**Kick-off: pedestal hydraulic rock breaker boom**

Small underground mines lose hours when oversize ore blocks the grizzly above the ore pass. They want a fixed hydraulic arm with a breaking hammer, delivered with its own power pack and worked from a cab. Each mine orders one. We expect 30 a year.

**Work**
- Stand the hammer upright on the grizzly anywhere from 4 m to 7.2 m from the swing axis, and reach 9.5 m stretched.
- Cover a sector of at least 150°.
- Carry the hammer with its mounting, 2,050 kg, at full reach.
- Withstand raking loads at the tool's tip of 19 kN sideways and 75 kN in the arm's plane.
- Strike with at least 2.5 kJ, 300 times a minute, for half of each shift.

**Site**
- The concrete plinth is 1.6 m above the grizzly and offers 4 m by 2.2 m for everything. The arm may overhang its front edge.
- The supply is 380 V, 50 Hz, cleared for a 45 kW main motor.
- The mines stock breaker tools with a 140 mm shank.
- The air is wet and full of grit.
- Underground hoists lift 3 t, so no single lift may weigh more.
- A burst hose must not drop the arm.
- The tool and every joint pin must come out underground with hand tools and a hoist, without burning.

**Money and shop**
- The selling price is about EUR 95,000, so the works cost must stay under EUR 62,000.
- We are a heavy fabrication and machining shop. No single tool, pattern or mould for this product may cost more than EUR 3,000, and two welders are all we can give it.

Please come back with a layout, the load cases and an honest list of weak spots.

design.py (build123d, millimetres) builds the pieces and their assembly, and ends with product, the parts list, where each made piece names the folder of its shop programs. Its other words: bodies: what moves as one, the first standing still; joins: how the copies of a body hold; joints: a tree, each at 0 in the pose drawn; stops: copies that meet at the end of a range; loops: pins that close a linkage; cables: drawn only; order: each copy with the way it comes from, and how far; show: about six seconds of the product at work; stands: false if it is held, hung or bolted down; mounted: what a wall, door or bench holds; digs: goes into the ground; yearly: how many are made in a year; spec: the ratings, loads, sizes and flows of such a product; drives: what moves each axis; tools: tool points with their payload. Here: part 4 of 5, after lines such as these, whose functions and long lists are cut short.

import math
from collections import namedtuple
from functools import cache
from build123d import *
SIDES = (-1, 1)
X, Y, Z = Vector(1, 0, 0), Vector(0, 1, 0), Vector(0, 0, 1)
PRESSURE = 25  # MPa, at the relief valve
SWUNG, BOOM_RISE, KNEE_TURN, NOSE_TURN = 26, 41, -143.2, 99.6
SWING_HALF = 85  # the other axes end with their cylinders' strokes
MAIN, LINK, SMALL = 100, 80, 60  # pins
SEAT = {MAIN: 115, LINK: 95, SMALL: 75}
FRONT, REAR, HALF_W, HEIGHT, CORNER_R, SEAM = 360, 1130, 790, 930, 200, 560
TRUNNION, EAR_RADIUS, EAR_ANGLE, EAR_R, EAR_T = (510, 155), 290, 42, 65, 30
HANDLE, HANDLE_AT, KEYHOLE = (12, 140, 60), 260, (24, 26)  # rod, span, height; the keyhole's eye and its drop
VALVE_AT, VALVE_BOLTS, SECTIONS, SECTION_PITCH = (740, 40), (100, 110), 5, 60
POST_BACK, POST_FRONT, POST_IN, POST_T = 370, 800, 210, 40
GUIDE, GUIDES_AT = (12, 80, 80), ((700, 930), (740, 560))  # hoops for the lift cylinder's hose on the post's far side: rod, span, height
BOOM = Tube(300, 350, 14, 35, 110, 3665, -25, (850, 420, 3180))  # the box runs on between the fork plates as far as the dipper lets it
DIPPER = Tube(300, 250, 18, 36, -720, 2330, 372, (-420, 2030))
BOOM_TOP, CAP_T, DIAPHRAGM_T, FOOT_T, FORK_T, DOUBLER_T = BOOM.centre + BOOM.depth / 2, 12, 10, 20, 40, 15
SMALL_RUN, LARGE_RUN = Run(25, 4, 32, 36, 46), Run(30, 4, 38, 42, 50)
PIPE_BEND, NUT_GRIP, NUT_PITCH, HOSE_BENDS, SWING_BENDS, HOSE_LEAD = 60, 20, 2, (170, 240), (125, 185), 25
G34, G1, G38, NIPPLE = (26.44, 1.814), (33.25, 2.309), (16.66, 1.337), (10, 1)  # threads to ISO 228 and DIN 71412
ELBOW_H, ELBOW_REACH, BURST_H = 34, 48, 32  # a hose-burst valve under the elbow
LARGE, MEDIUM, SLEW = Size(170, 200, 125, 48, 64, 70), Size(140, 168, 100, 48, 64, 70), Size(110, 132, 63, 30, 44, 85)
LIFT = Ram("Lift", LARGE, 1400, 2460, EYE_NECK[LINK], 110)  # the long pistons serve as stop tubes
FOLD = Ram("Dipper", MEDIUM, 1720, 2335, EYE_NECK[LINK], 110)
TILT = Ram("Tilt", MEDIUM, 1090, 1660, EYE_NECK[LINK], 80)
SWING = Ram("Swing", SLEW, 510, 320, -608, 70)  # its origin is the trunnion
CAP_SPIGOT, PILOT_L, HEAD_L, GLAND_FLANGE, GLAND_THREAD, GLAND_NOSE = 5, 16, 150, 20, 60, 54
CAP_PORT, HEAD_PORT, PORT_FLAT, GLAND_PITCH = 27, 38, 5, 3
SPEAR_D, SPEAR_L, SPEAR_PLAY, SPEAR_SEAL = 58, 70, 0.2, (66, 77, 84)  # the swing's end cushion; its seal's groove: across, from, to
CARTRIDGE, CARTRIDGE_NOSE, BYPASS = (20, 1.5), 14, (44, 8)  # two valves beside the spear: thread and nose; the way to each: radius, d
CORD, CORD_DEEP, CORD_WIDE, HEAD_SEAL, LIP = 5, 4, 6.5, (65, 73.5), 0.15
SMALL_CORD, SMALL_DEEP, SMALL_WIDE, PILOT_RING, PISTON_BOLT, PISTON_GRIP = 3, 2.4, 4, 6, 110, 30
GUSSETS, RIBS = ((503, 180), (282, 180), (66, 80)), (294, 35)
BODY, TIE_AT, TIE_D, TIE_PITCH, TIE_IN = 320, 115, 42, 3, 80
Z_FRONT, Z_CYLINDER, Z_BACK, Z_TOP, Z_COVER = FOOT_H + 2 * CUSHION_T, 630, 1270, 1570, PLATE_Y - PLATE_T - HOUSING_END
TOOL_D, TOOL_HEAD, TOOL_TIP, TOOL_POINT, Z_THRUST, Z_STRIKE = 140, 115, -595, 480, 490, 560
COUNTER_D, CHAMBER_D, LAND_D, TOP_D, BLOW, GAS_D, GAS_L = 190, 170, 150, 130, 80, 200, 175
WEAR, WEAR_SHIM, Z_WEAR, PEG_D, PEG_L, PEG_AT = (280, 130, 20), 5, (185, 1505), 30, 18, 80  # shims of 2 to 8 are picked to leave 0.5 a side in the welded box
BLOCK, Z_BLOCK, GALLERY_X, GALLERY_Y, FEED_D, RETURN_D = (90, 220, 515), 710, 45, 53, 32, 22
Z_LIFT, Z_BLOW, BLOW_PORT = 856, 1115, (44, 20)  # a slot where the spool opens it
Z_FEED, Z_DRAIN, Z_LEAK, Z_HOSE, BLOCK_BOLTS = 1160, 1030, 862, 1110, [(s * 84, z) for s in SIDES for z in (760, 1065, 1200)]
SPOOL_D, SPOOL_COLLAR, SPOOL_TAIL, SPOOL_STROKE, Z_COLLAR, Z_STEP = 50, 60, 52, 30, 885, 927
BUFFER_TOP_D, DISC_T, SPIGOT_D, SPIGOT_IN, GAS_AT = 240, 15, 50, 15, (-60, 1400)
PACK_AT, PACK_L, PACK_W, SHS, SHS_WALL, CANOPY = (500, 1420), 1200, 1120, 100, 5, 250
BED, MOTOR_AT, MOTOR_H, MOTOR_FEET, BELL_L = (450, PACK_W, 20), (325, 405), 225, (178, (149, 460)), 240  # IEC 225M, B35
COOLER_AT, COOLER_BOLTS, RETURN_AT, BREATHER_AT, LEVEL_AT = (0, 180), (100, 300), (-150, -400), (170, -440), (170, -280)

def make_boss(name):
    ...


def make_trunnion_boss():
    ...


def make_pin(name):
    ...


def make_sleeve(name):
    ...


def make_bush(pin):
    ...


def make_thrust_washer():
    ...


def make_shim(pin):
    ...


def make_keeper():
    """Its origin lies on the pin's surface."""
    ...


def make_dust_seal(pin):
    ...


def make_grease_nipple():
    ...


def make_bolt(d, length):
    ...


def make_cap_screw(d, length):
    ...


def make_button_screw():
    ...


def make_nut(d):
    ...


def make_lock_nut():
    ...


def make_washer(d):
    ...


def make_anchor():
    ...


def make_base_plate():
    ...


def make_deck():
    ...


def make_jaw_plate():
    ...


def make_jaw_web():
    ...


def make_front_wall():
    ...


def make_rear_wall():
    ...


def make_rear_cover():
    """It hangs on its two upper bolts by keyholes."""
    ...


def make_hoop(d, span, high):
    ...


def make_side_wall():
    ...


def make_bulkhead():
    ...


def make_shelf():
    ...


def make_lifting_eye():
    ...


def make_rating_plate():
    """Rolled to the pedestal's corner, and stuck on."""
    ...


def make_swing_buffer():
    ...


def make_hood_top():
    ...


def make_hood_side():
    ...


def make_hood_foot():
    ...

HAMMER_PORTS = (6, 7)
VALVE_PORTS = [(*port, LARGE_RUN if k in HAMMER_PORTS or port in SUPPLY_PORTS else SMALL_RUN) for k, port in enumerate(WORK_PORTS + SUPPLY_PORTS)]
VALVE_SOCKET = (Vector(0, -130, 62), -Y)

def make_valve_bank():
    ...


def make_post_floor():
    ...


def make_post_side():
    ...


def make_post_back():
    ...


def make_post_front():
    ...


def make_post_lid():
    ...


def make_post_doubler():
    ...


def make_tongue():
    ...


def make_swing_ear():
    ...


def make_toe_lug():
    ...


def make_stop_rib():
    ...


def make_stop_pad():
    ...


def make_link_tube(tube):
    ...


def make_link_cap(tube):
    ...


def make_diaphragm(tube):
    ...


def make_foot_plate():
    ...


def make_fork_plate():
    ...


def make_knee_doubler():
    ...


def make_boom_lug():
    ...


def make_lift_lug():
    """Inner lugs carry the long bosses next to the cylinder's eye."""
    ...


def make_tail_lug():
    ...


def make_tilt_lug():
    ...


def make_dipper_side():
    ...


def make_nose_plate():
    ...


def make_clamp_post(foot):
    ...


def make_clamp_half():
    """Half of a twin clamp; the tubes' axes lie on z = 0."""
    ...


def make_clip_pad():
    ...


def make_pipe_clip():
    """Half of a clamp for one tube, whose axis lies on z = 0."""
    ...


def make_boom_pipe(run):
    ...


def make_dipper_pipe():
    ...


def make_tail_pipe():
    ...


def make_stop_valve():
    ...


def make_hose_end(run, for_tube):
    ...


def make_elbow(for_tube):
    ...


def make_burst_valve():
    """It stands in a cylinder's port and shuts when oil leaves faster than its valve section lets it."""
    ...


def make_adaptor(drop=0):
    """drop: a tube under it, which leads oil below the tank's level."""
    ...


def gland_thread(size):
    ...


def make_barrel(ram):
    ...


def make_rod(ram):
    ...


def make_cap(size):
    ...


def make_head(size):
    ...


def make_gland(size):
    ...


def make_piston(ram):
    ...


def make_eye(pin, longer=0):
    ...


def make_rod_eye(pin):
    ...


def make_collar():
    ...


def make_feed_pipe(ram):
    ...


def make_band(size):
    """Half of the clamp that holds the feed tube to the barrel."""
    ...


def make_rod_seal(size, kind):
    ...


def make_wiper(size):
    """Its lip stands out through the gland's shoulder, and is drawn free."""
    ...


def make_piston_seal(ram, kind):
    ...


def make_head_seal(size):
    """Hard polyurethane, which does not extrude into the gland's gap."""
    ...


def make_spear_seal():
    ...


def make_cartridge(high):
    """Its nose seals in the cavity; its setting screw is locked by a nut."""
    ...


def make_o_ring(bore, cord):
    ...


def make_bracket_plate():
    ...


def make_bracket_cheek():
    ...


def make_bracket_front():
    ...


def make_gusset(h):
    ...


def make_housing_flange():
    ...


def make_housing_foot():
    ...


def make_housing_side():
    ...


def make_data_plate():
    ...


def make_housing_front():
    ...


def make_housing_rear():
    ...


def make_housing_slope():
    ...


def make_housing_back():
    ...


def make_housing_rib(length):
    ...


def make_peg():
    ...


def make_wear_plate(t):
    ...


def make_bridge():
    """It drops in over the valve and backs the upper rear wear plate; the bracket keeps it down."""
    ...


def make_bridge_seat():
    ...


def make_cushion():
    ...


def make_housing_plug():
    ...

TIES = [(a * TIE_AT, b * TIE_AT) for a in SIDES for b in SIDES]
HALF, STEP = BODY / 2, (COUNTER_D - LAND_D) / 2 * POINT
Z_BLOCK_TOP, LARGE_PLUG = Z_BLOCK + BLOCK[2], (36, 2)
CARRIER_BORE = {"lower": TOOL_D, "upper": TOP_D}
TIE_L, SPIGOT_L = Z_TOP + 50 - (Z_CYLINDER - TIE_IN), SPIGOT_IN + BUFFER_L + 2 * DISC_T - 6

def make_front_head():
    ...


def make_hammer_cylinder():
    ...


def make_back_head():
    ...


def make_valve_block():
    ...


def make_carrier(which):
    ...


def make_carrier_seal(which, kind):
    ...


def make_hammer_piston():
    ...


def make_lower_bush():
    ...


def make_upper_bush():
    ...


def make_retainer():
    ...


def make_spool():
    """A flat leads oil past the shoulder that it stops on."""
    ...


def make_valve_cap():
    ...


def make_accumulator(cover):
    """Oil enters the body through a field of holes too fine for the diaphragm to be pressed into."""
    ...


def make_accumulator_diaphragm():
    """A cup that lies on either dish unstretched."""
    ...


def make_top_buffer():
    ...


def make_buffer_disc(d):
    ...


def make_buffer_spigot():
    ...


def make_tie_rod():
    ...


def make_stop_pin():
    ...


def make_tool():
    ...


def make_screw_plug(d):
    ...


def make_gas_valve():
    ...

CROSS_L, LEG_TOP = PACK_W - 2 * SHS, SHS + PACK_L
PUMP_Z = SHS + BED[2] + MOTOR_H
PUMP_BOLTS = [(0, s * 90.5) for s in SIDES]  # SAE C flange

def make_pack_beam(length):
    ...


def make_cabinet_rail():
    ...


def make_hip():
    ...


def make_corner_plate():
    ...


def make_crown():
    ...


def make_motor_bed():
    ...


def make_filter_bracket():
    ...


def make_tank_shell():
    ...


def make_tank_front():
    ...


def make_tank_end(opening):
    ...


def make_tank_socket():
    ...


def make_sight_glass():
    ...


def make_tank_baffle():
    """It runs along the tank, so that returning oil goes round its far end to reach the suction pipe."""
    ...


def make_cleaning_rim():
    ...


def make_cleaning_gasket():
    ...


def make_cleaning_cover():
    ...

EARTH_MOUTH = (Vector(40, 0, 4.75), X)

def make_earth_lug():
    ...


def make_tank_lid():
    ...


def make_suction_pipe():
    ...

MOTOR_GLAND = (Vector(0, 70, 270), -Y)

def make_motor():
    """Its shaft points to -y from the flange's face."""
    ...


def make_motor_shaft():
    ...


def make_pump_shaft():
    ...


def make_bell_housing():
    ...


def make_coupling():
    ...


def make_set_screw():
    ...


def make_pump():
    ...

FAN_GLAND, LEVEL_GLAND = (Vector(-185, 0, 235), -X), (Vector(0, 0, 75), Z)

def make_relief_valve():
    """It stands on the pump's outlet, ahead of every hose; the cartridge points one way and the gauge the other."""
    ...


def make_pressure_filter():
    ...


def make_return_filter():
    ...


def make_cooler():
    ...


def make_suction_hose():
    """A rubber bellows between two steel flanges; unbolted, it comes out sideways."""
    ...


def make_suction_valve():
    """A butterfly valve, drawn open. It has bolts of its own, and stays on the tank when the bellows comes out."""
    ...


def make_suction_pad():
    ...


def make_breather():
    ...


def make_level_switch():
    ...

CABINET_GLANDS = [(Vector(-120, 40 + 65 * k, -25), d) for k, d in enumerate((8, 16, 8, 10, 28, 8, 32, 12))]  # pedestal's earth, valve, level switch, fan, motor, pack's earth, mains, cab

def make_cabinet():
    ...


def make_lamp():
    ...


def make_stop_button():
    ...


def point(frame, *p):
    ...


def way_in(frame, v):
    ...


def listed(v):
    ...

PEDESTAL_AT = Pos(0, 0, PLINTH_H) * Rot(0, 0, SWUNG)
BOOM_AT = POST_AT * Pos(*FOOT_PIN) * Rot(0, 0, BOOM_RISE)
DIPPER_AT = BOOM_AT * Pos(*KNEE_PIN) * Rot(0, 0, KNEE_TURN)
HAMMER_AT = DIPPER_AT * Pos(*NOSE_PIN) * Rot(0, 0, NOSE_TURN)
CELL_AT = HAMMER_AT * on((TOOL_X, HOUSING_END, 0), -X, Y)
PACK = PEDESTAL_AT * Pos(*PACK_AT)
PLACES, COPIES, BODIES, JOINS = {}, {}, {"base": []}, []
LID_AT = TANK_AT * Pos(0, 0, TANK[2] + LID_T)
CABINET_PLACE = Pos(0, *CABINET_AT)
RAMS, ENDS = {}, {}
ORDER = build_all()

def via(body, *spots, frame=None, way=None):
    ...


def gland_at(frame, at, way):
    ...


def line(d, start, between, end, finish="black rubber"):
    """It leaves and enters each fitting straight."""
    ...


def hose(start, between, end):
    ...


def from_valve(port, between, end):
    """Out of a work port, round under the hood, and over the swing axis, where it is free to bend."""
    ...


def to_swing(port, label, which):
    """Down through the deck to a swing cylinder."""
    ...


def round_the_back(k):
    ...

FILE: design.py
def cables():
    out = [to_swing(0, "right swing", "pull"), to_swing(1, "right swing", "push"), to_swing(3, "left swing", "pull"), to_swing(2, "left swing", "push")]
    lift, fold, tilt = RAMS["lift"], RAMS["dipper"], RAMS["tilt"]
    guided = via("post", *((x, y, POST_IN + POST_T + GUIDE[2] / 2) for x, y in GUIDES_AT), way=-Y)
    out += [from_valve(4, via("post", (500, 1260, -320), (690, 1020, -335), (730, 700, -330), (850, 380, -330), (1080, 300, -340)), lift["push"]),
            from_valve(5, guided + via("post", (825, 360, 270), (1035, 325, 205)), lift["pull"]),
            from_valve(10, [], fold["push"]),
            from_valve(11, via("boom", (850, 440, 130)), fold["pull"])]
    for k in SIDES:
        out += [from_valve(HAMMER_PORTS[k > 0], [], ENDS["hammer", "foot", k]), from_valve(8 + (k > 0), [], ENDS["tilt", "foot", k])]
        loop = via("boom", (4010, 120, 250 * k), way=(1, -0.7, 0.2 * k)) + via("dipper", (335, 705, 305 * k), way=(1, -0.2, 0))
        out.append(hose(ENDS["hammer", "knee", k], loop, ENDS["hammer", "riser", k]))
        loop = via("boom", (4060, 165, 225 * k), way=(1, -0.7, 0)) + via("dipper", (190, 725, 200 * k), way=(1, 0.55, -0.5 * (k < 0) * k))
        out.append(hose(ENDS["tilt", "knee", k], loop + via("dipper", (520, 740, 195)) * (k > 0), tilt["push" if k < 0 else "pull"]))
        out.append(hose(ENDS["hammer", "nose", k], via("hammer", (-440, -580, 100 * k), way=-Y), ENDS["hammer", "valve", k]))
    pack = lambda *spots: via("base", *spots, frame=PACK)
    out += [hose(ENDS["pump"], pack((440, -305, 615), (520, -230, 900)), ENDS["filter in"]),
            hose(ENDS["relief"], pack((315, 65, 960), (545, 55, 1165)), ENDS["drop"]),
            hose(ENDS["valve", 12], round_the_back(1) + pack((600, -250, 25), (0, -280, 150), (-230, -180, 620), (-300, -95, 890)), ENDS["filter out"]),
            hose(ENDS["valve", 13], round_the_back(0) + pack((900, -230, 300), (840, -200, 750), (825, 0, 920)), ENDS["cooler in"]),
            hose(ENDS["cooler out"], pack((710, 175, 1210), (365, 160, 1190), (310, 160, 995)), ENDS["return"])]
    glands = [gland_at(PACK * CABINET_PLACE, at, -Z) for at, _ in CABINET_GLANDS]
    valve = gland_at(PEDESTAL_AT * Pos(*VALVE_AT, HEIGHT), *VALVE_SOCKET)
    earths = [gland_at(COPIES[ENDS[name]][1], *EARTH_MOUTH) for name in ("pedestal earth", "pack earth")]
    ends = [earths[0], valve, gland_at(PACK * LID_AT * Pos(*LEVEL_AT), *LEVEL_GLAND), gland_at(PACK * LID_AT * Pos(*COOLER_AT), *FAN_GLAND), gland_at(PACK * Pos(*MOTOR_AT, PUMP_Z), *MOTOR_GLAND), earths[1], None, None]
    ways = [pack((-150, 280, 150), (-150, -100, 8)) + via("base", (700, 1100, 62)),
            pack((-120, 350, 150), (-100, -100, 12), (500, -380, 12)) + via("base", (1270, 900, 12), (1320, -300, 40), (1230, -560, 500), (1200, -480, 950), (900, -300, 990)),
            pack((-60, 420, 300), (150, 220, 560), (480, 290, 950), (900, 280, 1020)), pack((-60, 520, 310), (130, 380, 480), (160, 480, 800), (450, 740, 1060)),
            pack((-85, 570, 270), (60, 350, 330), (190, 270, 560), (300, 330, 610)), pack((-150, 640, 220), (-70, 300, 140)),
            pack((-120, 800, 150), (-70, 1130, 18), (300, 1250, 16), (1300, 1250, 16)), pack((-130, 880, 170), (-110, 1170, 8), (300, 1310, 6), (1300, 1310, 6))]
    return out + [line(d, start, way, end, "#9aa820 plastic" if end in earths else "black rubber") for (_, d), start, way, end in zip(CABINET_GLANDS, glands, ways, ends)]


# ---- What the cylinders give

def stroke_at(label, angle):
    """How far the rod runs out when the joint that it works turns by the angle."""
    ram, pivot = RAMS[label], PIVOTS[label]
    return round((pivot + (ram["tip"] - pivot).rotate(Axis.Y, angle) - ram["base"]).length - ram["length"], 1)


def sweep_of(label):
    """The joint's range, from the two ends of the stroke."""
    ram = RAMS[label]
    a, b = ram["base"] - PIVOTS[label], ram["tip"] - PIVOTS[label]
    opening = [math.degrees(math.acos((a.length ** 2 + b.length ** 2 - (ram["length"] + out) ** 2) / (2 * a.length * b.length))) for out in travel(ram)]
    return sorted(round((angle - a.get_angle(b)) * math.copysign(1, a.cross(b).Y), 1) for angle in opening)


def pose(swing, boom, dipper, tilt):
    return {"swing": swing, **{f"{label} stroke": stroke_at(label, angle) for label, angle in zip(PIVOTS, (boom, dipper, tilt))}}


def drive(label, flow):
    """Rated: pulling, on the ring round the rod; peak: pushing. The flow, in L/min, is that of its valve section."""
    ram = RAMS[label]
    full, core = (math.pi / 4 * d ** 2 for d in (ram["ram"].size.bore, ram["ram"].size.rod))
    return {"joint": f"{label} stroke", "by": [ram["barrel"], ram["piston"]], "rated": round(PRESSURE * (full - core), -3), "peak": round(PRESSURE * full, -3), "speed": round(flow / 60e-6 / full), "brake": True}


def hinge(name, parent, body, at, axis, span=None):
    return {"name": name, "type": "hinge", "on": parent, "moves": body, "at": listed(at), "axis": listed(axis), **({"range": list(span)} if span else {})}


def slide(name, parent, body, at, axis, span, **more):
    return {"name": name, "type": "slide", "on": parent, "moves": body, "at": listed(at), "axis": listed(axis), "range": [round(v, 2) for v in span], **more}


def travel(ram):
    if ram["ram"] is SWING:  # the swing ends on its buffers, with 24 and 7 mm of each cylinder's stroke in hand
        base, ear = (Vector(ram[end].X, ram[end].Y) for end in ("base", "tip"))
        shortest = min((ear.rotate(Axis.Z, SWUNG + s * SWING_HALF) - base).length for s in SIDES)
        return shortest - ram["length"] - 0.01, base.length + EAR_RADIUS - ram["length"] + 0.01
    out = ram["length"] - ram["ram"].closed
    return -out, ram["ram"].stroke - out


PIVOTS = {"lift": BOOM_AT.position, "dipper": DIPPER_AT.position, "tilt": HAMMER_AT.position}
CARRIES = {"left swing": ("base", "post"), "right swing": ("base", "post"), "lift": ("post", "boom"), "dipper": ("boom", "dipper"), "tilt": ("dipper", "hammer")}
TOOL_UP = way_in(CELL_AT, Z)


if __name__ == "__main__":
    assembly = Compound(children=[
        *[at * make_base_plate() for at in PLACES["Base plate"]],  # Base plate
        *[at * make_front_wall() for at in PLACES["Front wall"]],  # Front wall
        *[at * make_bulkhead() for at in PLACES["Bulkhead"]],  # Bulkhead
        *[at * make_shelf() for at in PLACES["Shelf"]],  # Shelf
        *[at * make_trunnion_boss() for at in PLACES["Trunnion boss"]],  # Trunnion boss
        *[at * make_rear_wall() for at in PLACES["Rear wall"]],  # Rear wall
        *[at * make_rear_cover() for at in PLACES["Rear cover"]],  # Rear cover
        *[at * make_hoop(*HANDLE) for at in PLACES["Handle"]],  # Handle
        *[at * make_side_wall() for at in PLACES["Side wall"]],  # Side wall
        *[at * make_jaw_web() for at in PLACES["Jaw web"]],  # Jaw web
        *[at * make_jaw_plate() for at in PLACES["Jaw plate"]],  # Jaw plate
        *[at * make_deck() for at in PLACES["Deck"]],  # Deck
        *[at * make_lifting_eye() for at in PLACES["Lifting eye"]],  # Lifting eye
        *[at * make_rating_plate() for at in PLACES["Rating plate"]],  # Rating plate
        *[at * make_swing_buffer() for at in PLACES["Swing buffer"]],  # Swing buffer
        *[at * make_hood_top() for at in PLACES["Hood top"]],  # Hood top
        *[at * make_hood_side() for at in PLACES["Hood side"]],  # Hood side
        *[at * make_hood_foot() for at in PLACES["Hood foot"]],  # Hood foot
        *[at * make_post_floor() for at in PLACES["Post floor"]],  # Post floor
        *[at * make_post_back() for at in PLACES["Post back"]],  # Post back
        *[at * make_post_front() for at in PLACES["Post front"]],  # Post front
        *[at * make_post_lid() for at in PLACES["Post lid"]],  # Post lid
        *[at * make_post_side() for at in PLACES["Post side"]],  # Post side
        *[at * make_toe_lug() for at in PLACES["Toe lug"]],  # Toe lug
        *[at * make_post_doubler() for at in PLACES["Post doubler"]],  # Post doubler
        *[at * make_stop_pad() for at in PLACES["Stop pad"]],  # Stop pad
        *[at * make_stop_rib() for at in PLACES["Stop rib"]],  # Stop rib
        *[at * make_hoop(*GUIDE) for at in PLACES["Hose guide"]],  # Hose guide
        *[at * make_swing_ear() for at in PLACES["Swing ear"]],  # Swing ear
        *[at * make_tongue() for at in PLACES["Tongue"]],  # Tongue
        *[at * make_link_tube(BOOM) for at in PLACES["Boom tube"]],  # Boom tube
        *[at * make_diaphragm(BOOM) for at in PLACES["Boom diaphragm"]],  # Boom diaphragm
        *[at * make_link_cap(BOOM) for at in PLACES["Boom cap"]],  # Boom cap
        *[at * make_link_tube(DIPPER) for at in PLACES["Dipper tube"]],  # Dipper tube
        *[at * make_diaphragm(DIPPER) for at in PLACES["Dipper diaphragm"]],  # Dipper diaphragm
        *[at * make_link_cap(DIPPER) for at in PLACES["Dipper cap"]],  # Dipper cap
        *[at * make_foot_plate() for at in PLACES["Foot plate"]],  # Foot plate
        *[at * make_fork_plate() for at in PLACES["Fork plate"]],  # Fork plate
        *[at * make_boom_lug() for at in PLACES["Boom lug"]],  # Boom lug
        *[at * make_lift_lug() for at in PLACES["Lift lug"]],  # Lift lug
        *[at * make_tail_lug() for at in PLACES["Tail lug"]],  # Tail lug
        *[at * make_tilt_lug() for at in PLACES["Tilt lug"]],  # Tilt lug
        *[at * make_knee_doubler() for at in PLACES["Knee doubler"]],  # Knee doubler
        *[at * make_dipper_side() for at in PLACES["Dipper side"]],  # Dipper side
        *[at * make_nose_plate() for at in PLACES["Nose plate"]],  # Nose plate
        *[at * make_bracket_plate() for at in PLACES["Bracket plate"]],  # Bracket plate
        *[at * make_bracket_cheek() for at in PLACES["Bracket cheek"]],  # Bracket cheek
        *[at * make_bracket_front() for at in PLACES["Bracket front"]],  # Bracket front
        *[at * make_gusset(GUSSETS[0][1]) for at in PLACES["Gusset"]],  # Gusset
        *[at * make_gusset(GUSSETS[2][1]) for at in PLACES["Low gusset"]],  # Low gusset
        *[at * make_boss("Lug boss") for at in PLACES["Lug boss"]],  # Lug boss
        *[at * make_boss("Dipper boss") for at in PLACES["Dipper boss"]],  # Dipper boss
        *[at * make_boss("Lift boss") for at in PLACES["Lift boss"]],  # Lift boss
        *[at * make_boss("Bracket boss") for at in PLACES["Bracket boss"]],  # Bracket boss
        *[at * make_boss("Knee boss") for at in PLACES["Knee boss"]],  # Knee boss
        *[at * make_boss("Post boss") for at in PLACES["Post boss"]],  # Post boss
        *[at * make_sleeve("Foot sleeve") for at in PLACES["Foot sleeve"]],  # Foot sleeve
        *[at * make_sleeve("Knee sleeve") for at in PLACES["Knee sleeve"]],  # Knee sleeve
        *[at * make_sleeve("Nose sleeve") for at in PLACES["Nose sleeve"]],  # Nose sleeve
        *[at * make_sleeve("Swing sleeve") for at in PLACES["Swing sleeve"]],  # Swing sleeve
        *[at * make_pin("Lug pin") for at in PLACES["Lug pin"]],  # Lug pin
        *[at * make_pin("Dipper pin") for at in PLACES["Dipper pin"]],  # Dipper pin
        *[at * make_pin("Lift pin") for at in PLACES["Lift pin"]],  # Lift pin
        *[at * make_pin("Bracket pin") for at in PLACES["Bracket pin"]],  # Bracket pin
        *[at * make_pin("Knee pin") for at in PLACES["Knee pin"]],  # Knee pin
        *[at * make_pin("Foot pin") for at in PLACES["Foot pin"]],  # Foot pin
        *[at * make_pin("Swing pin") for at in PLACES["Swing pin"]],  # Swing pin
        *[at * make_pin("Ear pin") for at in PLACES["Ear pin"]],  # Ear pin
        *[at * make_pin("Trunnion pin") for at in PLACES["Trunnion pin"]],  # Trunnion pin
        *[at * make_bush(MAIN) for at in PLACES["Main bush"]],  # Main bush
        *[at * make_dust_seal(MAIN) for at in PLACES["Main dust seal"]],  # Main dust seal
        *[at * make_shim(MAIN) for at in PLACES["Main shim"]],  # Main shim
        *[at * make_bush(LINK) for at in PLACES["Link bush"]],  # Link bush
        *[at * make_dust_seal(LINK) for at in PLACES["Link dust seal"]],  # Link dust seal
        *[at * make_shim(LINK) for at in PLACES["Link shim"]],  # Link shim
        *[at * make_bush(SMALL) for at in PLACES["Swing bush"]],  # Swing bush
        *[at * make_dust_seal(SMALL) for at in PLACES["Swing dust seal"]],  # Swing dust seal
        *[at * make_thrust_washer() for at in PLACES["Thrust washer"]],  # Thrust washer
        *[at * make_keeper() for at in PLACES["Keeper"]],  # Keeper
        *[at * make_grease_nipple() for at in PLACES["Grease nipple"]],  # Grease nipple
        *[at * make_clamp_post(BOOM_TOP) for at in PLACES["Clamp post"]],  # Clamp post
        *[at * make_clamp_post(BOOM_TOP - 85) for at in PLACES["Long clamp post"]],  # Long clamp post
        *[at * make_clip_pad() for at in PLACES["Clip pad"]],  # Clip pad
        *[at * make_clamp_half() for at in PLACES["Clamp half"]],  # Clamp half
        *[at * make_pipe_clip() for at in PLACES["Pipe clip"]],  # Pipe clip
        *[at * make_boom_pipe(LARGE_RUN) for at in PLACES["Boom pipe"]],  # Boom pipe
        *[at * make_boom_pipe(SMALL_RUN) for at in PLACES["Tilt pipe"]],  # Tilt pipe
        *[at * make_dipper_pipe() for at in PLACES["Dipper pipe"]],  # Dipper pipe
        *[at * make_tail_pipe() for at in PLACES["Tail pipe"]],  # Tail pipe
        *[at * make_stop_valve() for at in PLACES["Stop valve"]],  # Stop valve
        *[at * make_hose_end(SMALL_RUN, False) for at in PLACES["Hose end"]],  # Hose end
        *[at * make_hose_end(SMALL_RUN, True) for at in PLACES["Tube hose end"]],  # Tube hose end
        *[at * make_hose_end(LARGE_RUN, False) for at in PLACES["Large hose end"]],  # Large hose end
        *[at * make_hose_end(LARGE_RUN, True) for at in PLACES["Large tube hose end"]],  # Large tube hose end
        *[at * make_elbow(False) for at in PLACES["Elbow"]],  # Elbow
        *[at * make_elbow(True) for at in PLACES["Tube elbow"]],  # Tube elbow
        *[at * make_burst_valve() for at in PLACES["Burst valve"]],  # Burst valve
        *[at * make_adaptor() for at in PLACES["Adaptor"]],  # Adaptor
        *[at * make_barrel(LIFT) for at in PLACES["Lift barrel"]],  # Lift barrel
        *[at * make_rod(LIFT) for at in PLACES["Lift rod"]],  # Lift rod
        *[at * make_feed_pipe(LIFT) for at in PLACES["Lift feed pipe"]],  # Lift feed pipe
        *[at * make_barrel(FOLD) for at in PLACES["Dipper barrel"]],  # Dipper barrel
        *[at * make_rod(FOLD) for at in PLACES["Dipper rod"]],  # Dipper rod
        *[at * make_feed_pipe(FOLD) for at in PLACES["Dipper feed pipe"]],  # Dipper feed pipe
        *[at * make_barrel(TILT) for at in PLACES["Tilt barrel"]],  # Tilt barrel

        *[at * make_rod(TILT) for at in PLACES["Tilt rod"]],  # Tilt rod
        *[at * make_feed_pipe(TILT) for at in PLACES["Tilt feed pipe"]],  # Tilt feed pipe
        *[at * make_barrel(SWING) for at in PLACES["Swing barrel"]],  # Swing barrel
        *[at * make_rod(SWING) for at in PLACES["Swing rod"]],  # Swing rod
        *[at * make_cap(LARGE) for at in PLACES["Lift cap"]],  # Lift cap
        *[at * make_head(LARGE) for at in PLACES["Lift head"]],  # Lift head
        *[at * make_gland(LARGE) for at in PLACES["Lift gland"]],  # Lift gland
        *[at * make_piston(LIFT) for at in PLACES["Lift piston"]],  # Lift piston
        *[at * make_rod_seal(LARGE, "guide ring") for at in PLACES["Lift guide ring"]],  # Lift guide ring
        *[at * make_rod_seal(LARGE, "buffer seal") for at in PLACES["Lift buffer seal"]],  # Lift buffer seal
        *[at * make_rod_seal(LARGE, "rod seal") for at in PLACES["Lift rod seal"]],  # Lift rod seal
        *[at * make_wiper(LARGE) for at in PLACES["Lift wiper"]],  # Lift wiper
        *[at * make_piston_seal(LIFT, "wear ring") for at in PLACES["Lift wear ring"]],  # Lift wear ring
        *[at * make_piston_seal(LIFT, "piston seal") for at in PLACES["Lift piston seal"]],  # Lift piston seal
        *[at * make_head_seal(LARGE) for at in PLACES["Lift head seal"]],  # Lift head seal
        *[at * make_band(LARGE) for at in PLACES["Lift band"]],  # Lift band
        *[at * make_cap(MEDIUM) for at in PLACES["Arm cap"]],  # Arm cap
        *[at * make_head(MEDIUM) for at in PLACES["Arm head"]],  # Arm head
        *[at * make_gland(MEDIUM) for at in PLACES["Arm gland"]],  # Arm gland
        *[at * make_piston(TILT) for at in PLACES["Arm piston"]],  # Arm piston
        *[at * make_piston(FOLD) for at in PLACES["Dipper piston"]],  # Dipper piston
        *[at * make_rod_seal(MEDIUM, "guide ring") for at in PLACES["Arm guide ring"]],  # Arm guide ring
        *[at * make_rod_seal(MEDIUM, "buffer seal") for at in PLACES["Arm buffer seal"]],  # Arm buffer seal
        *[at * make_rod_seal(MEDIUM, "rod seal") for at in PLACES["Arm rod seal"]],  # Arm rod seal
        *[at * make_wiper(MEDIUM) for at in PLACES["Arm wiper"]],  # Arm wiper
        *[at * make_piston_seal(TILT, "wear ring") for at in PLACES["Arm wear ring"]],  # Arm wear ring
        *[at * make_piston_seal(TILT, "piston seal") for at in PLACES["Arm piston seal"]],  # Arm piston seal
        *[at * make_head_seal(MEDIUM) for at in PLACES["Arm head seal"]],  # Arm head seal
        *[at * make_band(MEDIUM) for at in PLACES["Arm band"]],  # Arm band
        *[at * make_cap(SLEW) for at in PLACES["Swing cap"]],  # Swing cap
        *[at * make_head(SLEW) for at in PLACES["Swing head"]],  # Swing head
        *[at * make_gland(SLEW) for at in PLACES["Swing gland"]],  # Swing gland
        *[at * make_piston(SWING) for at in PLACES["Swing piston"]],  # Swing piston
        *[at * make_rod_seal(SLEW, "guide ring") for at in PLACES["Swing guide ring"]],  # Swing guide ring
        *[at * make_rod_seal(SLEW, "buffer seal") for at in PLACES["Swing buffer seal"]],  # Swing buffer seal
        *[at * make_rod_seal(SLEW, "rod seal") for at in PLACES["Swing rod seal"]],  # Swing rod seal
        *[at * make_wiper(SLEW) for at in PLACES["Swing wiper"]],  # Swing wiper
        *[at * make_piston_seal(SWING, "wear ring") for at in PLACES["Swing wear ring"]],  # Swing wear ring
        *[at * make_piston_seal(SWING, "piston seal") for at in PLACES["Swing piston seal"]],  # Swing piston seal
        *[at * make_head_seal(SLEW) for at in PLACES["Swing head seal"]],  # Swing head seal
        *[at * make_spear_seal() for at in PLACES["Spear seal"]],  # Spear seal
        *[at * make_cartridge(40) for at in PLACES["Cushion relief"]],  # Cushion relief
        *[at * make_cartridge(26) for at in PLACES["Cushion needle"]],  # Cushion needle
        *[at * make_o_ring(LARGE.pilot - 2 * SMALL_DEEP, SMALL_CORD) for at in PLACES["Pilot O-ring"]],  # Pilot O-ring
        *[at * make_o_ring(SLEW.pilot - 2 * SMALL_DEEP, SMALL_CORD) for at in PLACES["Swing pilot O-ring"]],  # Swing pilot O-ring
        *[at * make_eye(LINK) for at in PLACES["Link eye"]],  # Link eye
        *[at * make_rod_eye(LINK) for at in PLACES["Rod eye"]],  # Rod eye
        *[at * make_rod_eye(SMALL) for at in PLACES["Swing eye"]],  # Swing eye
        *[at * make_collar() for at in PLACES["Trunnion collar"]],  # Trunnion collar
        *[at * make_housing_foot() for at in PLACES["Housing foot"]],  # Housing foot
        *[at * make_housing_front() for at in PLACES["Housing front"]],  # Housing front
        *[at * make_housing_rear() for at in PLACES["Housing rear"]],  # Housing rear
        *[at * make_housing_side() for at in PLACES["Housing side"]],  # Housing side
        *[at * make_housing_slope() for at in PLACES["Housing slope"]],  # Housing slope
        *[at * make_housing_back() for at in PLACES["Housing back"]],  # Housing back
        *[at * make_housing_flange() for at in PLACES["Housing flange"]],  # Housing flange
        *[at * make_housing_rib(400) for at in PLACES["Housing rib"]],  # Housing rib
        *[at * make_housing_rib(590) for at in PLACES["Long housing rib"]],  # Long housing rib
        *[at * make_peg() for at in PLACES["Peg"]],  # Peg
        *[at * make_wear_plate(WEAR[2]) for at in PLACES["Wear plate"]],  # Wear plate
        *[at * make_wear_plate(WEAR_SHIM) for at in PLACES["Wear shim"]],  # Wear shim
        *[at * make_bridge() for at in PLACES["Bridge"]],  # Bridge
        *[at * make_bridge_seat() for at in PLACES["Bridge seat"]],  # Bridge seat
        *[at * make_data_plate() for at in PLACES["Data plate"]],  # Data plate
        *[at * make_cushion() for at in PLACES["Cushion"]],  # Cushion
        *[at * make_housing_plug() for at in PLACES["Housing plug"]],  # Housing plug
        *[at * make_front_head() for at in PLACES["Front head"]],  # Front head
        *[at * make_hammer_cylinder() for at in PLACES["Hammer cylinder"]],  # Hammer cylinder
        *[at * make_back_head() for at in PLACES["Back head"]],  # Back head
        *[at * make_valve_block() for at in PLACES["Valve block"]],  # Valve block
        *[at * make_carrier("lower") for at in PLACES["Lower carrier"]],  # Lower carrier
        *[at * make_carrier_seal("lower", "wiper") for at in PLACES["Lower wiper"]],  # Lower wiper
        *[at * make_carrier_seal("lower", "U-cup") for at in PLACES["Lower U-cup"]],  # Lower U-cup
        *[at * make_carrier_seal("lower", "buffer seal") for at in PLACES["Lower buffer seal"]],  # Lower buffer seal
        *[at * make_carrier_seal("lower", "guide ring") for at in PLACES["Lower guide ring"]],  # Lower guide ring
        *[at * make_carrier("upper") for at in PLACES["Upper carrier"]],  # Upper carrier
        *[at * make_carrier_seal("upper", "U-cup") for at in PLACES["Upper U-cup"]],  # Upper U-cup
        *[at * make_carrier_seal("upper", "buffer seal") for at in PLACES["Upper buffer seal"]],  # Upper buffer seal
        *[at * make_carrier_seal("upper", "guide ring") for at in PLACES["Upper guide ring"]],  # Upper guide ring
        *[at * make_o_ring(COUNTER_D - 2 * CORD_DEEP, CORD) for at in PLACES["Carrier O-ring"]],  # Carrier O-ring
        *[at * make_o_ring(GAS_D - 2 * CORD_DEEP, CORD) for at in PLACES["Gas O-ring"]],  # Gas O-ring
        *[at * make_o_ring(18, SMALL_CORD) for at in PLACES["Port O-ring 18"]],  # Port O-ring 18
        *[at * make_o_ring(38, SMALL_CORD) for at in PLACES["Port O-ring 38"]],  # Port O-ring 38
        *[at * make_o_ring(50, SMALL_CORD) for at in PLACES["Port O-ring 50"]],  # Port O-ring 50
        *[at * make_o_ring(68, SMALL_CORD) for at in PLACES["Port O-ring 68"]],  # Port O-ring 68
        *[at * make_o_ring(SPOOL_COLLAR - 2 * SMALL_DEEP, SMALL_CORD) for at in PLACES["Valve O-ring"]],  # Valve O-ring
        *[at * make_hammer_piston() for at in PLACES["Hammer piston"]],  # Hammer piston
        *[at * make_lower_bush() for at in PLACES["Lower bush"]],  # Lower bush
        *[at * make_upper_bush() for at in PLACES["Upper bush"]],  # Upper bush
        *[at * make_retainer() for at in PLACES["Retainer"]],  # Retainer
        *[at * make_spool() for at in PLACES["Spool"]],  # Spool
        *[at * make_valve_cap() for at in PLACES["Valve cap"]],  # Valve cap
        *[at * make_accumulator(False) for at in PLACES["Accumulator body"]],  # Accumulator body
        *[at * make_accumulator(True) for at in PLACES["Accumulator cover"]],  # Accumulator cover
        *[at * make_accumulator_diaphragm() for at in PLACES["Accumulator diaphragm"]],  # Accumulator diaphragm
        *[at * make_top_buffer() for at in PLACES["Top buffer"]],  # Top buffer
        *[at * make_buffer_disc(BUFFER_TOP_D + 6) for at in PLACES["Buffer plate"]],  # Buffer plate
        *[at * make_buffer_disc(BUFFER_TOP_D) for at in PLACES["Sliding disc"]],  # Sliding disc
        *[at * make_buffer_spigot() for at in PLACES["Buffer spigot"]],  # Buffer spigot
        *[at * make_tie_rod() for at in PLACES["Tie rod"]],  # Tie rod
        *[at * make_stop_pin() for at in PLACES["Stop pin"]],  # Stop pin
        *[at * make_tool() for at in PLACES["Tool"]],  # Tool
        *[at * make_screw_plug(G34[0]) for at in PLACES["Screw plug"]],  # Screw plug
        *[at * make_screw_plug(LARGE_PLUG[0]) for at in PLACES["Large screw plug"]],  # Large screw plug
        *[at * make_gas_valve() for at in PLACES["Gas valve"]],  # Gas valve
        *[at * make_valve_bank() for at in PLACES["Valve bank"]],  # Valve bank
        *[at * make_pack_beam(PACK_L) for at in PLACES["Pack beam"]],  # Pack beam
        *[at * make_pack_beam(CROSS_L) for at in PLACES["Pack tie"]],  # Pack tie
        *[at * make_pack_beam(PACK_L + CANOPY) for at in PLACES["Pack rail"]],  # Pack rail
        *[at * make_cabinet_rail() for at in PLACES["Cabinet rail"]],  # Cabinet rail
        *[at * make_hip() for at in PLACES["Hip"]],  # Hip
        *[at * make_corner_plate() for at in PLACES["Corner plate"]],  # Corner plate
        *[at * make_crown() for at in PLACES["Crown"]],  # Crown
        *[at * make_motor_bed() for at in PLACES["Motor bed"]],  # Motor bed
        *[at * make_filter_bracket() for at in PLACES["Filter bracket"]],  # Filter bracket
        *[at * make_tank_shell() for at in PLACES["Tank shell"]],  # Tank shell
        *[at * make_tank_front() for at in PLACES["Tank front"]],  # Tank front
        *[at * make_tank_end(False) for at in PLACES["Tank end"]],  # Tank end
        *[at * make_tank_socket() for at in PLACES["Tank socket"]],  # Tank socket
        *[at * make_tank_end(True) for at in PLACES["Tank service end"]],  # Tank service end
        *[at * make_cleaning_rim() for at in PLACES["Cleaning rim"]],  # Cleaning rim
        *[at * make_cleaning_gasket() for at in PLACES["Cleaning gasket"]],  # Cleaning gasket
        *[at * make_cleaning_cover() for at in PLACES["Cleaning cover"]],  # Cleaning cover
        *[at * make_tank_baffle() for at in PLACES["Tank baffle"]],  # Tank baffle
        *[at * make_tank_lid() for at in PLACES["Tank lid"]],  # Tank lid
        *[at * make_suction_pipe() for at in PLACES["Suction pipe"]],  # Suction pipe
        *[at * make_suction_pad() for at in PLACES["Suction pad"]],  # Suction pad
        *[at * make_motor() for at in PLACES["Motor"]],  # Motor
        *[at * make_motor_shaft() for at in PLACES["Motor shaft"]],  # Motor shaft
        *[at * make_pump_shaft() for at in PLACES["Pump shaft"]],  # Pump shaft
        *[at * make_earth_lug() for at in PLACES["Earth lug"]],  # Earth lug
        *[at * make_bell_housing() for at in PLACES["Bell housing"]],  # Bell housing
        *[at * make_coupling() for at in PLACES["Coupling"]],  # Coupling
        *[at * make_set_screw() for at in PLACES["Set screw"]],  # Set screw
        *[at * make_pump() for at in PLACES["Pump"]],  # Pump
        *[at * make_relief_valve() for at in PLACES["Relief valve"]],  # Relief valve
        *[at * make_suction_hose() for at in PLACES["Suction hose"]],  # Suction hose
        *[at * make_suction_valve() for at in PLACES["Suction valve"]],  # Suction valve
        *[at * make_pressure_filter() for at in PLACES["Pressure filter"]],  # Pressure filter
        *[at * make_return_filter() for at in PLACES["Return filter"]],  # Return filter
        *[at * make_cooler() for at in PLACES["Cooler"]],  # Cooler
        *[at * make_breather() for at in PLACES["Breather"]],  # Breather
        *[at * make_sight_glass() for at in PLACES["Sight glass"]],  # Sight glass
        *[at * make_adaptor(400) for at in PLACES["Drop pipe"]],  # Drop pipe
        *[at * make_level_switch() for at in PLACES["Level switch"]],  # Level switch
        *[at * make_cabinet() for at in PLACES["Cabinet"]],  # Cabinet
        *[at * make_lamp() for at in PLACES["Signal lamp"]],  # Signal lamp
        *[at * make_stop_button() for at in PLACES["Stop button"]],  # Stop button
        *[at * make_bolt(10, 25) for at in PLACES["Bolt M10x25"]],  # Bolt M10x25
        *[at * make_bolt(10, 60) for at in PLACES["Bolt M10x60"]],  # Bolt M10x60
        *[at * make_bolt(12, 20) for at in PLACES["Bolt M12x20"]],  # Bolt M12x20
        *[at * make_bolt(12, 25) for at in PLACES["Bolt M12x25"]],  # Bolt M12x25
        *[at * make_bolt(12, 30) for at in PLACES["Bolt M12x30"]],  # Bolt M12x30
        *[at * make_bolt(12, 50) for at in PLACES["Bolt M12x50"]],  # Bolt M12x50
        *[at * make_bolt(16, 40) for at in PLACES["Bolt M16x40"]],  # Bolt M16x40
        *[at * make_bolt(16, 45) for at in PLACES["Bolt M16x45"]],  # Bolt M16x45
        *[at * make_bolt(16, 60) for at in PLACES["Bolt M16x60"]],  # Bolt M16x60
        *[at * make_bolt(24, 110) for at in PLACES["Bolt M24x110"]],  # Bolt M24x110
        *[at * make_button_screw() for at in PLACES["Button screw M5x10"]],  # Button screw M5x10
        *[at * make_cap_screw(8, 30) for at in PLACES["Cap screw M8x30"]],  # Cap screw M8x30
        *[at * make_cap_screw(16, 55) for at in PLACES["Cap screw M16x55"]],  # Cap screw M16x55
        *[at * make_cap_screw(16, 110) for at in PLACES["Cap screw M16x110"]],  # Cap screw M16x110
        *[at * make_cap_screw(20, 50) for at in PLACES["Cap screw M20x50"]],  # Cap screw M20x50
        *[at * make_cap_screw(30, PISTON_BOLT) for at in PLACES["Cap screw M30x110"]],  # Cap screw M30x110
        *[at * make_cap_screw(48, PISTON_BOLT) for at in PLACES["Cap screw M48x110"]],  # Cap screw M48x110
        *[at * make_nut(10) for at in PLACES["Nut M10"]],  # Nut M10
        *[at * make_nut(16) for at in PLACES["Nut M16"]],  # Nut M16
        *[at * make_lock_nut() for at in PLACES["Lock nut M24"]],  # Lock nut M24
        *[at * make_washer(24) for at in PLACES["Washer M24"]],  # Washer M24
        *[at * make_nut(36) for at in PLACES["Nut M36"]],  # Nut M36
        *[at * make_washer(36) for at in PLACES["Washer M36"]],  # Washer M36
        *[at * make_nut(42) for at in PLACES["Nut M42"]],  # Nut M42
        *[at * make_washer(42) for at in PLACES["Washer M42"]],  # Washer M42
        *[at * make_anchor() for at in PLACES["Anchor"]],  # Anchor
    ])

S355, S235, C45, CRMO, CASE = "structural steel S355", "mild steel S235", "steel C45", "alloy steel 42CrMo4", "case-hardening steel 16MnCr5"
STAINLESS, IRON, BRONZE, ACETAL, NBR, TPU = "stainless steel 304", "ductile iron", "phosphor bronze", "acetal (POM)", "rubber NBR", "TPU"
RED, WHITE, BLACK = "#f03c1e paint", "white paint", "black paint"
STARTER = "starter and control cabinet IP65, 380 V 100 A, wired, fused and earthed, with side-operated isolator and door interlock, star-delta starter, overload relay, 24 V supply, valve controller, lamps and stop button"
MOTOR, PUMP = "IEC motor 225M B35, 45 kW, 1475 rpm, 380 V, IP55", "gear pump 90 cm3, 250 bar, 280 intermittent, SAE C, 125 L/min"


def thread(male, d, pitch, start, end):
    return {"male": male, "d": d, "pitch": pitch, "from": listed(start), "to": listed(end)}


def stud(at, along, run=LARGE_RUN):
    return thread(True, run.nut, NUT_PITCH, at, Vector(at) - along * 22)


def swivel_nut(run):
    return thread(False, run.nut, NUT_PITCH, (0, 0, -NUT_GRIP), (0, 0, 0))


def gland_threads(size, male):
    return thread(male, gland_thread(size), GLAND_PITCH, (0, 0, HEAD_L - GLAND_THREAD + 8 + male), (0, 0, HEAD_L - 8 * male))


def made(name, material, finish, *threads):
    return {"folder": name.lower().replace(" ", "_"), "material": material, "finish": finish, **({"threads": list(threads)} if threads else {})}


def bought(what, material, finish, grams, *threads):
    return {"bought": what, "material": material, "finish": finish, "grams": grams, **({"threads": list(threads)} if threads else {})}


def seal(what):
    return {"bought": what, "material": TPU, "finish": "#2a4f9a plastic"}


def step_seal(stem):
    return {"bought": f"hammer step seal for piston {stem}, a PTFE lip on a rubber ring, 15 m/s", "material": NBR, "finish": "#6b4a2b plastic"}


def guide_tape(what):
    return {"bought": f"{what}, cut from tape 1.5 thick", "material": "PTFE", "finish": "#6b4a2b plastic", "flexible": True}


def o_ring(bore, cord):
    return {"bought": f"ORING {bore:g}x{cord:g}", "material": NBR}


def flow(bar, start, end, bore, **states):
    return {"of": "oil", "bar": bar, "in": listed(start), "out": listed(end), "bore": bore, **states}


UNFOLDED = {"tilt": {"after": {"dipper stroke": stroke_at("dipper", 60)}}}  # with the arm folded the hammer would reach the post
HAMMER_IN, HAMMER_OUT, BLOW_ROOM = *(point(CELL_AT, HALF + BLOCK[0] + 30, s * GALLERY_Y, Z_HOSE) for s in (1, -1)), point(CELL_AT, (COUNTER_D + TOP_D) / 4, 0, Z_BLOW)

product = {
    "name": "Pedestal rock breaker boom",
    "yearly": 30,
    "pieces": {
        "Base plate": made("Base plate", S355, RED),
        "Front wall": made("Front wall", S355, RED),
        "Bulkhead": made("Bulkhead", S355, RED),
        "Shelf": made("Shelf", S355, RED),
        "Trunnion boss": made("Trunnion boss", S355, RED),
        "Rear wall": made("Rear wall", S355, RED),
        "Rear cover": made("Rear cover", S355, RED),
        "Handle": made("Handle", S235, RED),
        "Side wall": made("Side wall", S355, RED),
        "Jaw web": made("Jaw web", S355, RED),
        "Jaw plate": made("Jaw plate", S355, RED),
        "Deck": made("Deck", S355, RED),
        "Lifting eye": made("Lifting eye", S355, RED),
        "Rating plate": made("Rating plate", STAINLESS, "stainless steel"),
        "Swing buffer": bought("polyurethane buffer 170 x 115 on a steel base, one bolt", "polyurethane 90 shore a", "#b5843a plastic", 3200),
        "Hood top": made("Hood top", S355, RED),
        "Hood side": made("Hood side", S355, RED),
        "Hood foot": made("Hood foot", S355, RED),
        "Post floor": made("Post floor", S355, RED),
        "Post back": made("Post back", S355, RED),
        "Post front": made("Post front", S355, RED),
        "Post lid": made("Post lid", S355, RED),
        "Post side": made("Post side", S355, RED),
        "Toe lug": made("Toe lug", S355, RED),
        "Post doubler": made("Post doubler", S355, RED),
        "Stop pad": made("Stop pad", S355, RED),
        "Stop rib": made("Stop rib", S355, RED),
        "Hose guide": made("Hose guide", S235, RED),
        "Swing ear": made("Swing ear", S355, RED),
        "Tongue": made("Tongue", S355, RED),
        "Boom tube": made("Boom tube", S355, RED),
        "Boom diaphragm": made("Boom diaphragm", S355, RED),
        "Boom cap": made("Boom cap", S355, RED),
        "Dipper tube": made("Dipper tube", S355, RED),
        "Dipper diaphragm": made("Dipper diaphragm", S355, RED),
        "Dipper cap": made("Dipper cap", S355, RED),
        "Foot plate": made("Foot plate", S355, RED),
        "Fork plate": made("Fork plate", S355, RED),
        "Boom lug": made("Boom lug", S355, RED),
        "Lift lug": made("Lift lug", S355, RED),
        "Tail lug": made("Tail lug", S355, RED),
        "Tilt lug": made("Tilt lug", S355, RED),
        "Knee doubler": made("Knee doubler", S355, RED),
        "Dipper side": made("Dipper side", S355, RED),
        "Nose plate": made("Nose plate", S355, RED),
        "Bracket plate": made("Bracket plate", S355, RED),
        "Bracket cheek": made("Bracket cheek", S355, RED),
        "Bracket front": made("Bracket front", S355, RED),
        "Gusset": made("Gusset", S355, RED),
        "Low gusset": made("Low gusset", S355, RED),
        "Lug boss": made("Lug boss", S355, RED),
        "Dipper boss": made("Dipper boss", S355, RED),
        "Lift boss": made("Lift boss", S355, RED),
        "Bracket boss": made("Bracket boss", S355, RED),
        "Knee boss": made("Knee boss", S355, RED),
        "Post boss": made("Post boss", S355, RED),
        "Foot sleeve": made("Foot sleeve", S355, RED),
        "Knee sleeve": made("Knee sleeve", S355, RED),
        "Nose sleeve": made("Nose sleeve", S355, RED),
        "Swing sleeve": made("Swing sleeve", S355, RED),
        "Lug pin": made("Lug pin", CRMO, RED),
        "Dipper pin": made("Dipper pin", CRMO, RED),
        "Lift pin": made("Lift pin", CRMO, RED),
        "Bracket pin": made("Bracket pin", CRMO, RED),
        "Knee pin": made("Knee pin", CRMO, RED),
        "Foot pin": made("Foot pin", CRMO, RED),
        "Swing pin": made("Swing pin", CRMO, RED),
        "Ear pin": made("Ear pin", CRMO, RED),
        "Trunnion pin": made("Trunnion pin", CRMO, RED),
        "Main bush": made("Main bush", CASE, "steel"),
        "Main dust seal": seal(f"pin dust seal {MAIN} x {SEAT[MAIN]} x 7"),
        "Main shim": made("Main shim", S355, "steel"),
        "Link bush": made("Link bush", CASE, "steel"),
        "Link dust seal": seal(f"pin dust seal {LINK} x {SEAT[LINK]} x 7"),
        "Link shim": made("Link shim", S355, "steel"),
        "Swing bush": made("Swing bush", CASE, "steel"),
        "Swing dust seal": seal(f"pin dust seal {SMALL} x {SEAT[SMALL]} x 7"),
        "Thrust washer": made("Thrust washer", BRONZE, "bronze"),
        "Keeper": made("Keeper", S355, RED),
        "Grease nipple": bought("cone-headed grease nipple M10x1", "zinc steel", "zinc steel", 6, thread(True, *NIPPLE, (0, 0, -5.5), (0, 0, 0))),
        "Clamp post": made("Clamp post", S355, RED),
        "Long clamp post": made("Long clamp post", S355, RED),
        "Clip pad": made("Clip pad", S355, RED),
        "Clamp half": bought("twin tube clamp 30 and 25, half", "aluminium", RED, 150),
        "Pipe clip": bought("tube clamp 30, one bolt, half", "aluminium", RED, 80),
        "Boom pipe": made("Boom pipe", S355, BLACK),
        "Tilt pipe": made("Tilt pipe", S355, BLACK),
        "Dipper pipe": made("Dipper pipe", S355, BLACK),
        "Tail pipe": made("Tail pipe", S355, BLACK),
        "Stop valve": bought("high-pressure ball valve DN25, 315 bar, cutting rings 30S", "steel", "blackened steel", 2300),
        "Hose end": bought("swaged hose end DN19 with swivel nut 25S, M36 x 2", "zinc steel", "zinc steel", 480, swivel_nut(SMALL_RUN)),
        "Tube hose end": bought("swaged hose end DN19 with cutting ring 25S", "zinc steel", "zinc steel", 520),
        "Large hose end": bought("swaged hose end DN25 with swivel nut 30S, M42 x 2", "zinc steel", "zinc steel", 580, swivel_nut(LARGE_RUN)),
        "Large tube hose end": bought("swaged hose end DN25 with cutting ring 30S", "zinc steel", "zinc steel", 620),
        "Elbow": bought("adjustable elbow G3/4 to 25S, 400 bar", "zinc steel", "zinc steel", 560, thread(True, *G34, (0, 0, -14), (0, 0, 0)), stud((ELBOW_REACH, 0, ELBOW_H), X, SMALL_RUN)),
        "Tube elbow": bought("adjustable elbow G3/4 with cutting ring 25S, 400 bar", "zinc steel", BLACK, 850, thread(True, *G34, (0, 0, -14), (0, 0, 0))),
        "Burst valve": bought("hose-burst valve G3/4 in a male-female body, 350 bar, shuts at 160 L/min", "zinc steel", "zinc steel", 240, thread(True, *G34, (0, 0, -14), (0, 0, 0)),
                              thread(False, *G34, (0, 0, BURST_H), (0, 0, BURST_H - 16))),
        "Adaptor": bought("straight adaptor G1 to 30S", "zinc steel", "zinc steel", 380, thread(True, *G1, (0, 0, -18), (0, 0, 0)), stud((0, 0, 36), Z)),
        "Lift barrel": made("Lift barrel", S355, BLACK),
        "Lift rod": made("Lift rod", C45, "chrome"),
        "Lift feed pipe": made("Lift feed pipe", S355, BLACK),
        "Dipper barrel": made("Dipper barrel", S355, BLACK),
        "Dipper rod": made("Dipper rod", C45, "chrome"),
        "Dipper feed pipe": made("Dipper feed pipe", S355, BLACK),
        "Tilt barrel": made("Tilt barrel", S355, BLACK),
        "Tilt rod": made("Tilt rod", C45, "chrome"),
        "Tilt feed pipe": made("Tilt feed pipe", S355, BLACK),
        "Swing barrel": made("Swing barrel", S355, BLACK),
        "Swing rod": made("Swing rod", CRMO, "chrome"),
        "Lift cap": made("Lift cap", S355, BLACK),
        "Lift head": made("Lift head", S355, BLACK, gland_threads(LARGE, False)),
        "Lift gland": made("Lift gland", IRON, BLACK, gland_threads(LARGE, True)),
        "Lift piston": made("Lift piston", C45, "steel"),
        "Lift guide ring": guide_tape(f"hydraulic guide ring for rod {LARGE.rod}"),
        "Lift buffer seal": seal(f"hydraulic buffer seal for rod {LARGE.rod}"),
        "Lift rod seal": seal(f"hydraulic rod seal for rod {LARGE.rod}"),
        "Lift wiper": seal(f"hydraulic wiper for rod {LARGE.rod}"),
        "Lift wear ring": guide_tape(f"hydraulic wear ring for bore {LARGE.bore}"),
        "Lift piston seal": seal(f"hydraulic piston seal for bore {LARGE.bore}"),
        "Lift head seal": seal(f"static gland seal for bore {LARGE.bore}, 93 Shore A, 500 bar without a back-up ring"),
        "Lift band": bought(f"band clamp {LARGE.outside} with a seat for tube 25, half", "steel", BLACK, 450),
        "Arm cap": made("Arm cap", S355, BLACK),
        "Arm head": made("Arm head", S355, BLACK, gland_threads(MEDIUM, False)),
        "Arm gland": made("Arm gland", IRON, BLACK, gland_threads(MEDIUM, True)),
        "Arm piston": made("Arm piston", C45, "steel"),
        "Dipper piston": made("Dipper piston", C45, "steel"),
        "Arm guide ring": guide_tape(f"hydraulic guide ring for rod {MEDIUM.rod}"),
        "Arm buffer seal": seal(f"hydraulic buffer seal for rod {MEDIUM.rod}"),
        "Arm rod seal": seal(f"hydraulic rod seal for rod {MEDIUM.rod}"),
        "Arm wiper": seal(f"hydraulic wiper for rod {MEDIUM.rod}"),
        "Arm wear ring": guide_tape(f"hydraulic wear ring for bore {MEDIUM.bore}"),
        "Arm piston seal": seal(f"hydraulic piston seal for bore {MEDIUM.bore}"),
        "Arm head seal": seal(f"static gland seal for bore {MEDIUM.bore}, 93 Shore A, 500 bar without a back-up ring"),
        "Arm band": bought(f"band clamp {MEDIUM.outside} with a seat for tube 25, half", "steel", BLACK, 450),
        "Swing cap": made("Swing cap", S355, BLACK),
        "Swing head": made("Swing head", S355, BLACK, gland_threads(SLEW, False)),
        "Swing gland": made("Swing gland", IRON, BLACK, gland_threads(SLEW, True)),
        "Swing piston": made("Swing piston", C45, "steel"),
        "Swing guide ring": guide_tape(f"hydraulic guide ring for rod {SLEW.rod}"),
        "Swing buffer seal": seal(f"hydraulic buffer seal for rod {SLEW.rod}"),
        "Swing rod seal": seal(f"hydraulic rod seal for rod {SLEW.rod}"),
        "Swing wiper": seal(f"hydraulic wiper for rod {SLEW.rod}"),
        "Swing wear ring": guide_tape(f"hydraulic wear ring for bore {SLEW.bore}"),
        "Swing piston seal": seal(f"hydraulic piston seal for bore {SLEW.bore}"),
        "Swing head seal": seal(f"static gland seal for bore {SLEW.bore}, 93 Shore A, 500 bar without a back-up ring"),
        "Spear seal": seal(f"hydraulic cushion seal for spear {SPEAR_D}"),
        "Cushion relief": bought("direct-acting relief cartridge M20 x 1.5, 50 L/min, set to 280 bar", "zinc steel", "zinc steel", 150, thread(True, *CARTRIDGE, (0, 0, -11), (0, 0, 0))),
        "Cushion needle": bought("needle cartridge M20 x 1.5 with free reverse flow, 350 bar", "zinc steel", "zinc steel", 110, thread(True, *CARTRIDGE, (0, 0, -11), (0, 0, 0))),
        "Pilot O-ring": o_ring(LARGE.pilot - 2 * SMALL_DEEP, SMALL_CORD),
        "Swing pilot O-ring": o_ring(SLEW.pilot - 2 * SMALL_DEEP, SMALL_CORD),
        "Link eye": made("Link eye", S355, BLACK),
        "Rod eye": made("Rod eye", S355, BLACK),
        "Swing eye": made("Swing eye", S355, BLACK),
        "Trunnion collar": made("Trunnion collar", S355, BLACK),
        "Housing foot": made("Housing foot", S355, WHITE),
        "Housing front": made("Housing front", S355, WHITE),
        "Housing rear": made("Housing rear", S355, WHITE),
        "Housing side": made("Housing side", S355, WHITE),
        "Housing slope": made("Housing slope", S355, WHITE),
        "Housing back": made("Housing back", S355, WHITE),
        "Housing flange": made("Housing flange", S355, WHITE),
        "Housing rib": made("Housing rib", S355, WHITE),
        "Long housing rib": made("Long housing rib", S355, WHITE),
        "Peg": made("Peg", S355, WHITE),
        "Wear plate": made("Wear plate", ACETAL, "white plastic"),
        "Wear shim": made("Wear shim", S355, "steel"),
        "Bridge": made("Bridge", S355, WHITE),
        "Bridge seat": made("Bridge seat", S355, WHITE),
        "Data plate": made("Data plate", STAINLESS, "stainless steel"),
        "Cushion": made("Cushion", NBR, "black rubber"),  # 90 Shore A; the tool's grease runs over it
        "Housing plug": bought("rubber plug for a hole of 50", "rubber", "black rubber", 90),
        "Front head": made("Front head", CRMO, "dark grey paint", *[thread(False, TIE_D, TIE_PITCH, (*spot, Z_CYLINDER), (*spot, Z_CYLINDER - TIE_IN - 6)) for spot in TIES]),
        "Hammer cylinder": made("Hammer cylinder", CRMO, "dark grey paint"),
        "Back head": made("Back head", CRMO, "dark grey paint"),
        "Valve block": made("Valve block", CRMO, "dark grey paint"),
        "Lower carrier": made("Lower carrier", CASE, "steel"),
        "Lower wiper": seal(f"hammer wiper for piston {CARRIER_BORE['lower']}"),
        "Lower U-cup": seal(f"hammer U-cup for piston {CARRIER_BORE['lower']}"),
        "Lower buffer seal": step_seal(CARRIER_BORE["lower"]),
        "Lower guide ring": guide_tape(f"hammer guide ring for piston {CARRIER_BORE['lower']}"),
        "Upper carrier": made("Upper carrier", IRON, "steel"),
        "Upper U-cup": seal(f"hammer U-cup for piston {CARRIER_BORE['upper']}"),
        "Upper buffer seal": step_seal(CARRIER_BORE["upper"]),
        "Upper guide ring": guide_tape(f"hammer guide ring for piston {CARRIER_BORE['upper']}"),
        "Carrier O-ring": o_ring(COUNTER_D - 2 * CORD_DEEP, CORD),
        "Gas O-ring": o_ring(GAS_D - 2 * CORD_DEEP, CORD),
        "Port O-ring 18": o_ring(18, SMALL_CORD),
        "Port O-ring 38": o_ring(38, SMALL_CORD),
        "Port O-ring 50": o_ring(50, SMALL_CORD),
        "Port O-ring 68": o_ring(68, SMALL_CORD),
        "Valve O-ring": o_ring(SPOOL_COLLAR - 2 * SMALL_DEEP, SMALL_CORD),
        "Hammer piston": made("Hammer piston", CASE, "steel"),
        "Lower bush": made("Lower bush", CASE, "steel"),
        "Upper bush": made("Upper bush", CASE, "steel"),
        "Retainer": made("Retainer", CRMO, "blackened steel"),
        "Spool": made("Spool", CASE, "steel"),
        "Valve cap": made("Valve cap", CRMO, "dark grey paint"),
        "Accumulator body": made("Accumulator body", CRMO, "dark grey paint"),
        "Accumulator cover": made("Accumulator cover", CRMO, "dark grey paint"),
        "Accumulator diaphragm": made("Accumulator diaphragm", NBR, "black rubber"),
        "Top buffer": made("Top buffer", TPU, "#b5843a plastic"),
        "Buffer plate": made("Buffer plate", S355, "dark grey paint"),
        "Sliding disc": made("Sliding disc", ACETAL, "white plastic"),
        "Buffer spigot": made("Buffer spigot", S355, "dark grey paint"),
        "Tie rod": made("Tie rod", CRMO, "blackened steel", thread(True, TIE_D, TIE_PITCH, (0, 0, 0), (0, 0, TIE_IN + 10)), thread(True, TIE_D, TIE_PITCH, (0, 0, TIE_L), (0, 0, TIE_L - TIE_IN - 10))),
        "Stop pin": bought("heavy spring pin 20 x 200, ISO 8752", "spring steel", "blackened steel", 310),
        "Tool": bought(f"breaker moil point {TOOL_D} x {Z_STRIKE - TOOL_TIP}, four facets", "alloy steel 42CrMo4", "#3a3632 steel", 118000),
        "Screw plug": bought("screw plug G3/4 with seal, DIN 908", "zinc steel", "zinc steel", 70, thread(True, *G34, (0, 0, -12), (0, 0, 0))),
        "Large screw plug": bought("screw plug M36 x 2 with seal, DIN 908", "zinc steel", "zinc steel", 130, thread(True, *LARGE_PLUG, (0, 0, -12), (0, 0, 0))),
        "Gas valve": bought("nitrogen charging valve G3/8 with cap", "zinc steel", "zinc steel", 60, thread(True, *G38, (0, 0, -12), (0, 0, 0))),
        "Valve bank": bought("proportional valve bank, 5 sections, 160 L/min, 350 bar, 24 V, with main relief, load-holding valves, and a shock and make-up valve on every port", "cast iron", "dark grey paint", 68000, *(stud(*port) for port in VALVE_PORTS)),
        "Pack beam": made("Pack beam", S355, RED),
        "Pack tie": made("Pack tie", S355, RED),
        "Pack rail": made("Pack rail", S355, RED),
        "Cabinet rail": made("Cabinet rail", S355, RED),
        "Hip": made("Hip", S355, RED),
        "Corner plate": made("Corner plate", S355, RED),
        "Crown": made("Crown", S355, RED),
        "Motor bed": made("Motor bed", S355, RED),
        "Filter bracket": made("Filter bracket", S355, RED),
        "Tank shell": made("Tank shell", S235, RED),
        "Tank front": made("Tank front", S235, RED),
        "Tank end": made("Tank end", S235, RED),
        "Tank socket": made("Tank socket", S355, RED),
        "Tank service end": made("Tank service end", S235, RED),
        "Cleaning rim": made("Cleaning rim", S355, RED),
        "Cleaning gasket": made("Cleaning gasket", NBR, "black rubber"),
        "Cleaning cover": made("Cleaning cover", S355, RED),
        "Tank baffle": made("Tank baffle", S235, RED),
        "Tank lid": made("Tank lid", S355, RED),
        "Suction pipe": made("Suction pipe", S235, RED),
        "Suction pad": made("Suction pad", S355, RED),
        "Motor": bought(MOTOR, "cast iron", "#8fa3ad paint", 312700),
        "Motor shaft": bought(MOTOR, "steel", "steel", 7300),
        "Pump shaft": bought(PUMP, "steel", "steel", 1100),
        "Earth lug": bought("tubular cable lug 16 mm2, M12", "copper", "tin", 14),
        "Bell housing": bought("bell housing, IEC 225 to SAE C", "aluminium", "#8fa3ad paint", 11000, *(thread(False, 16, 2, (*spot, BELL_L), (*spot, BELL_L - 26)) for spot in PUMP_BOLTS)),
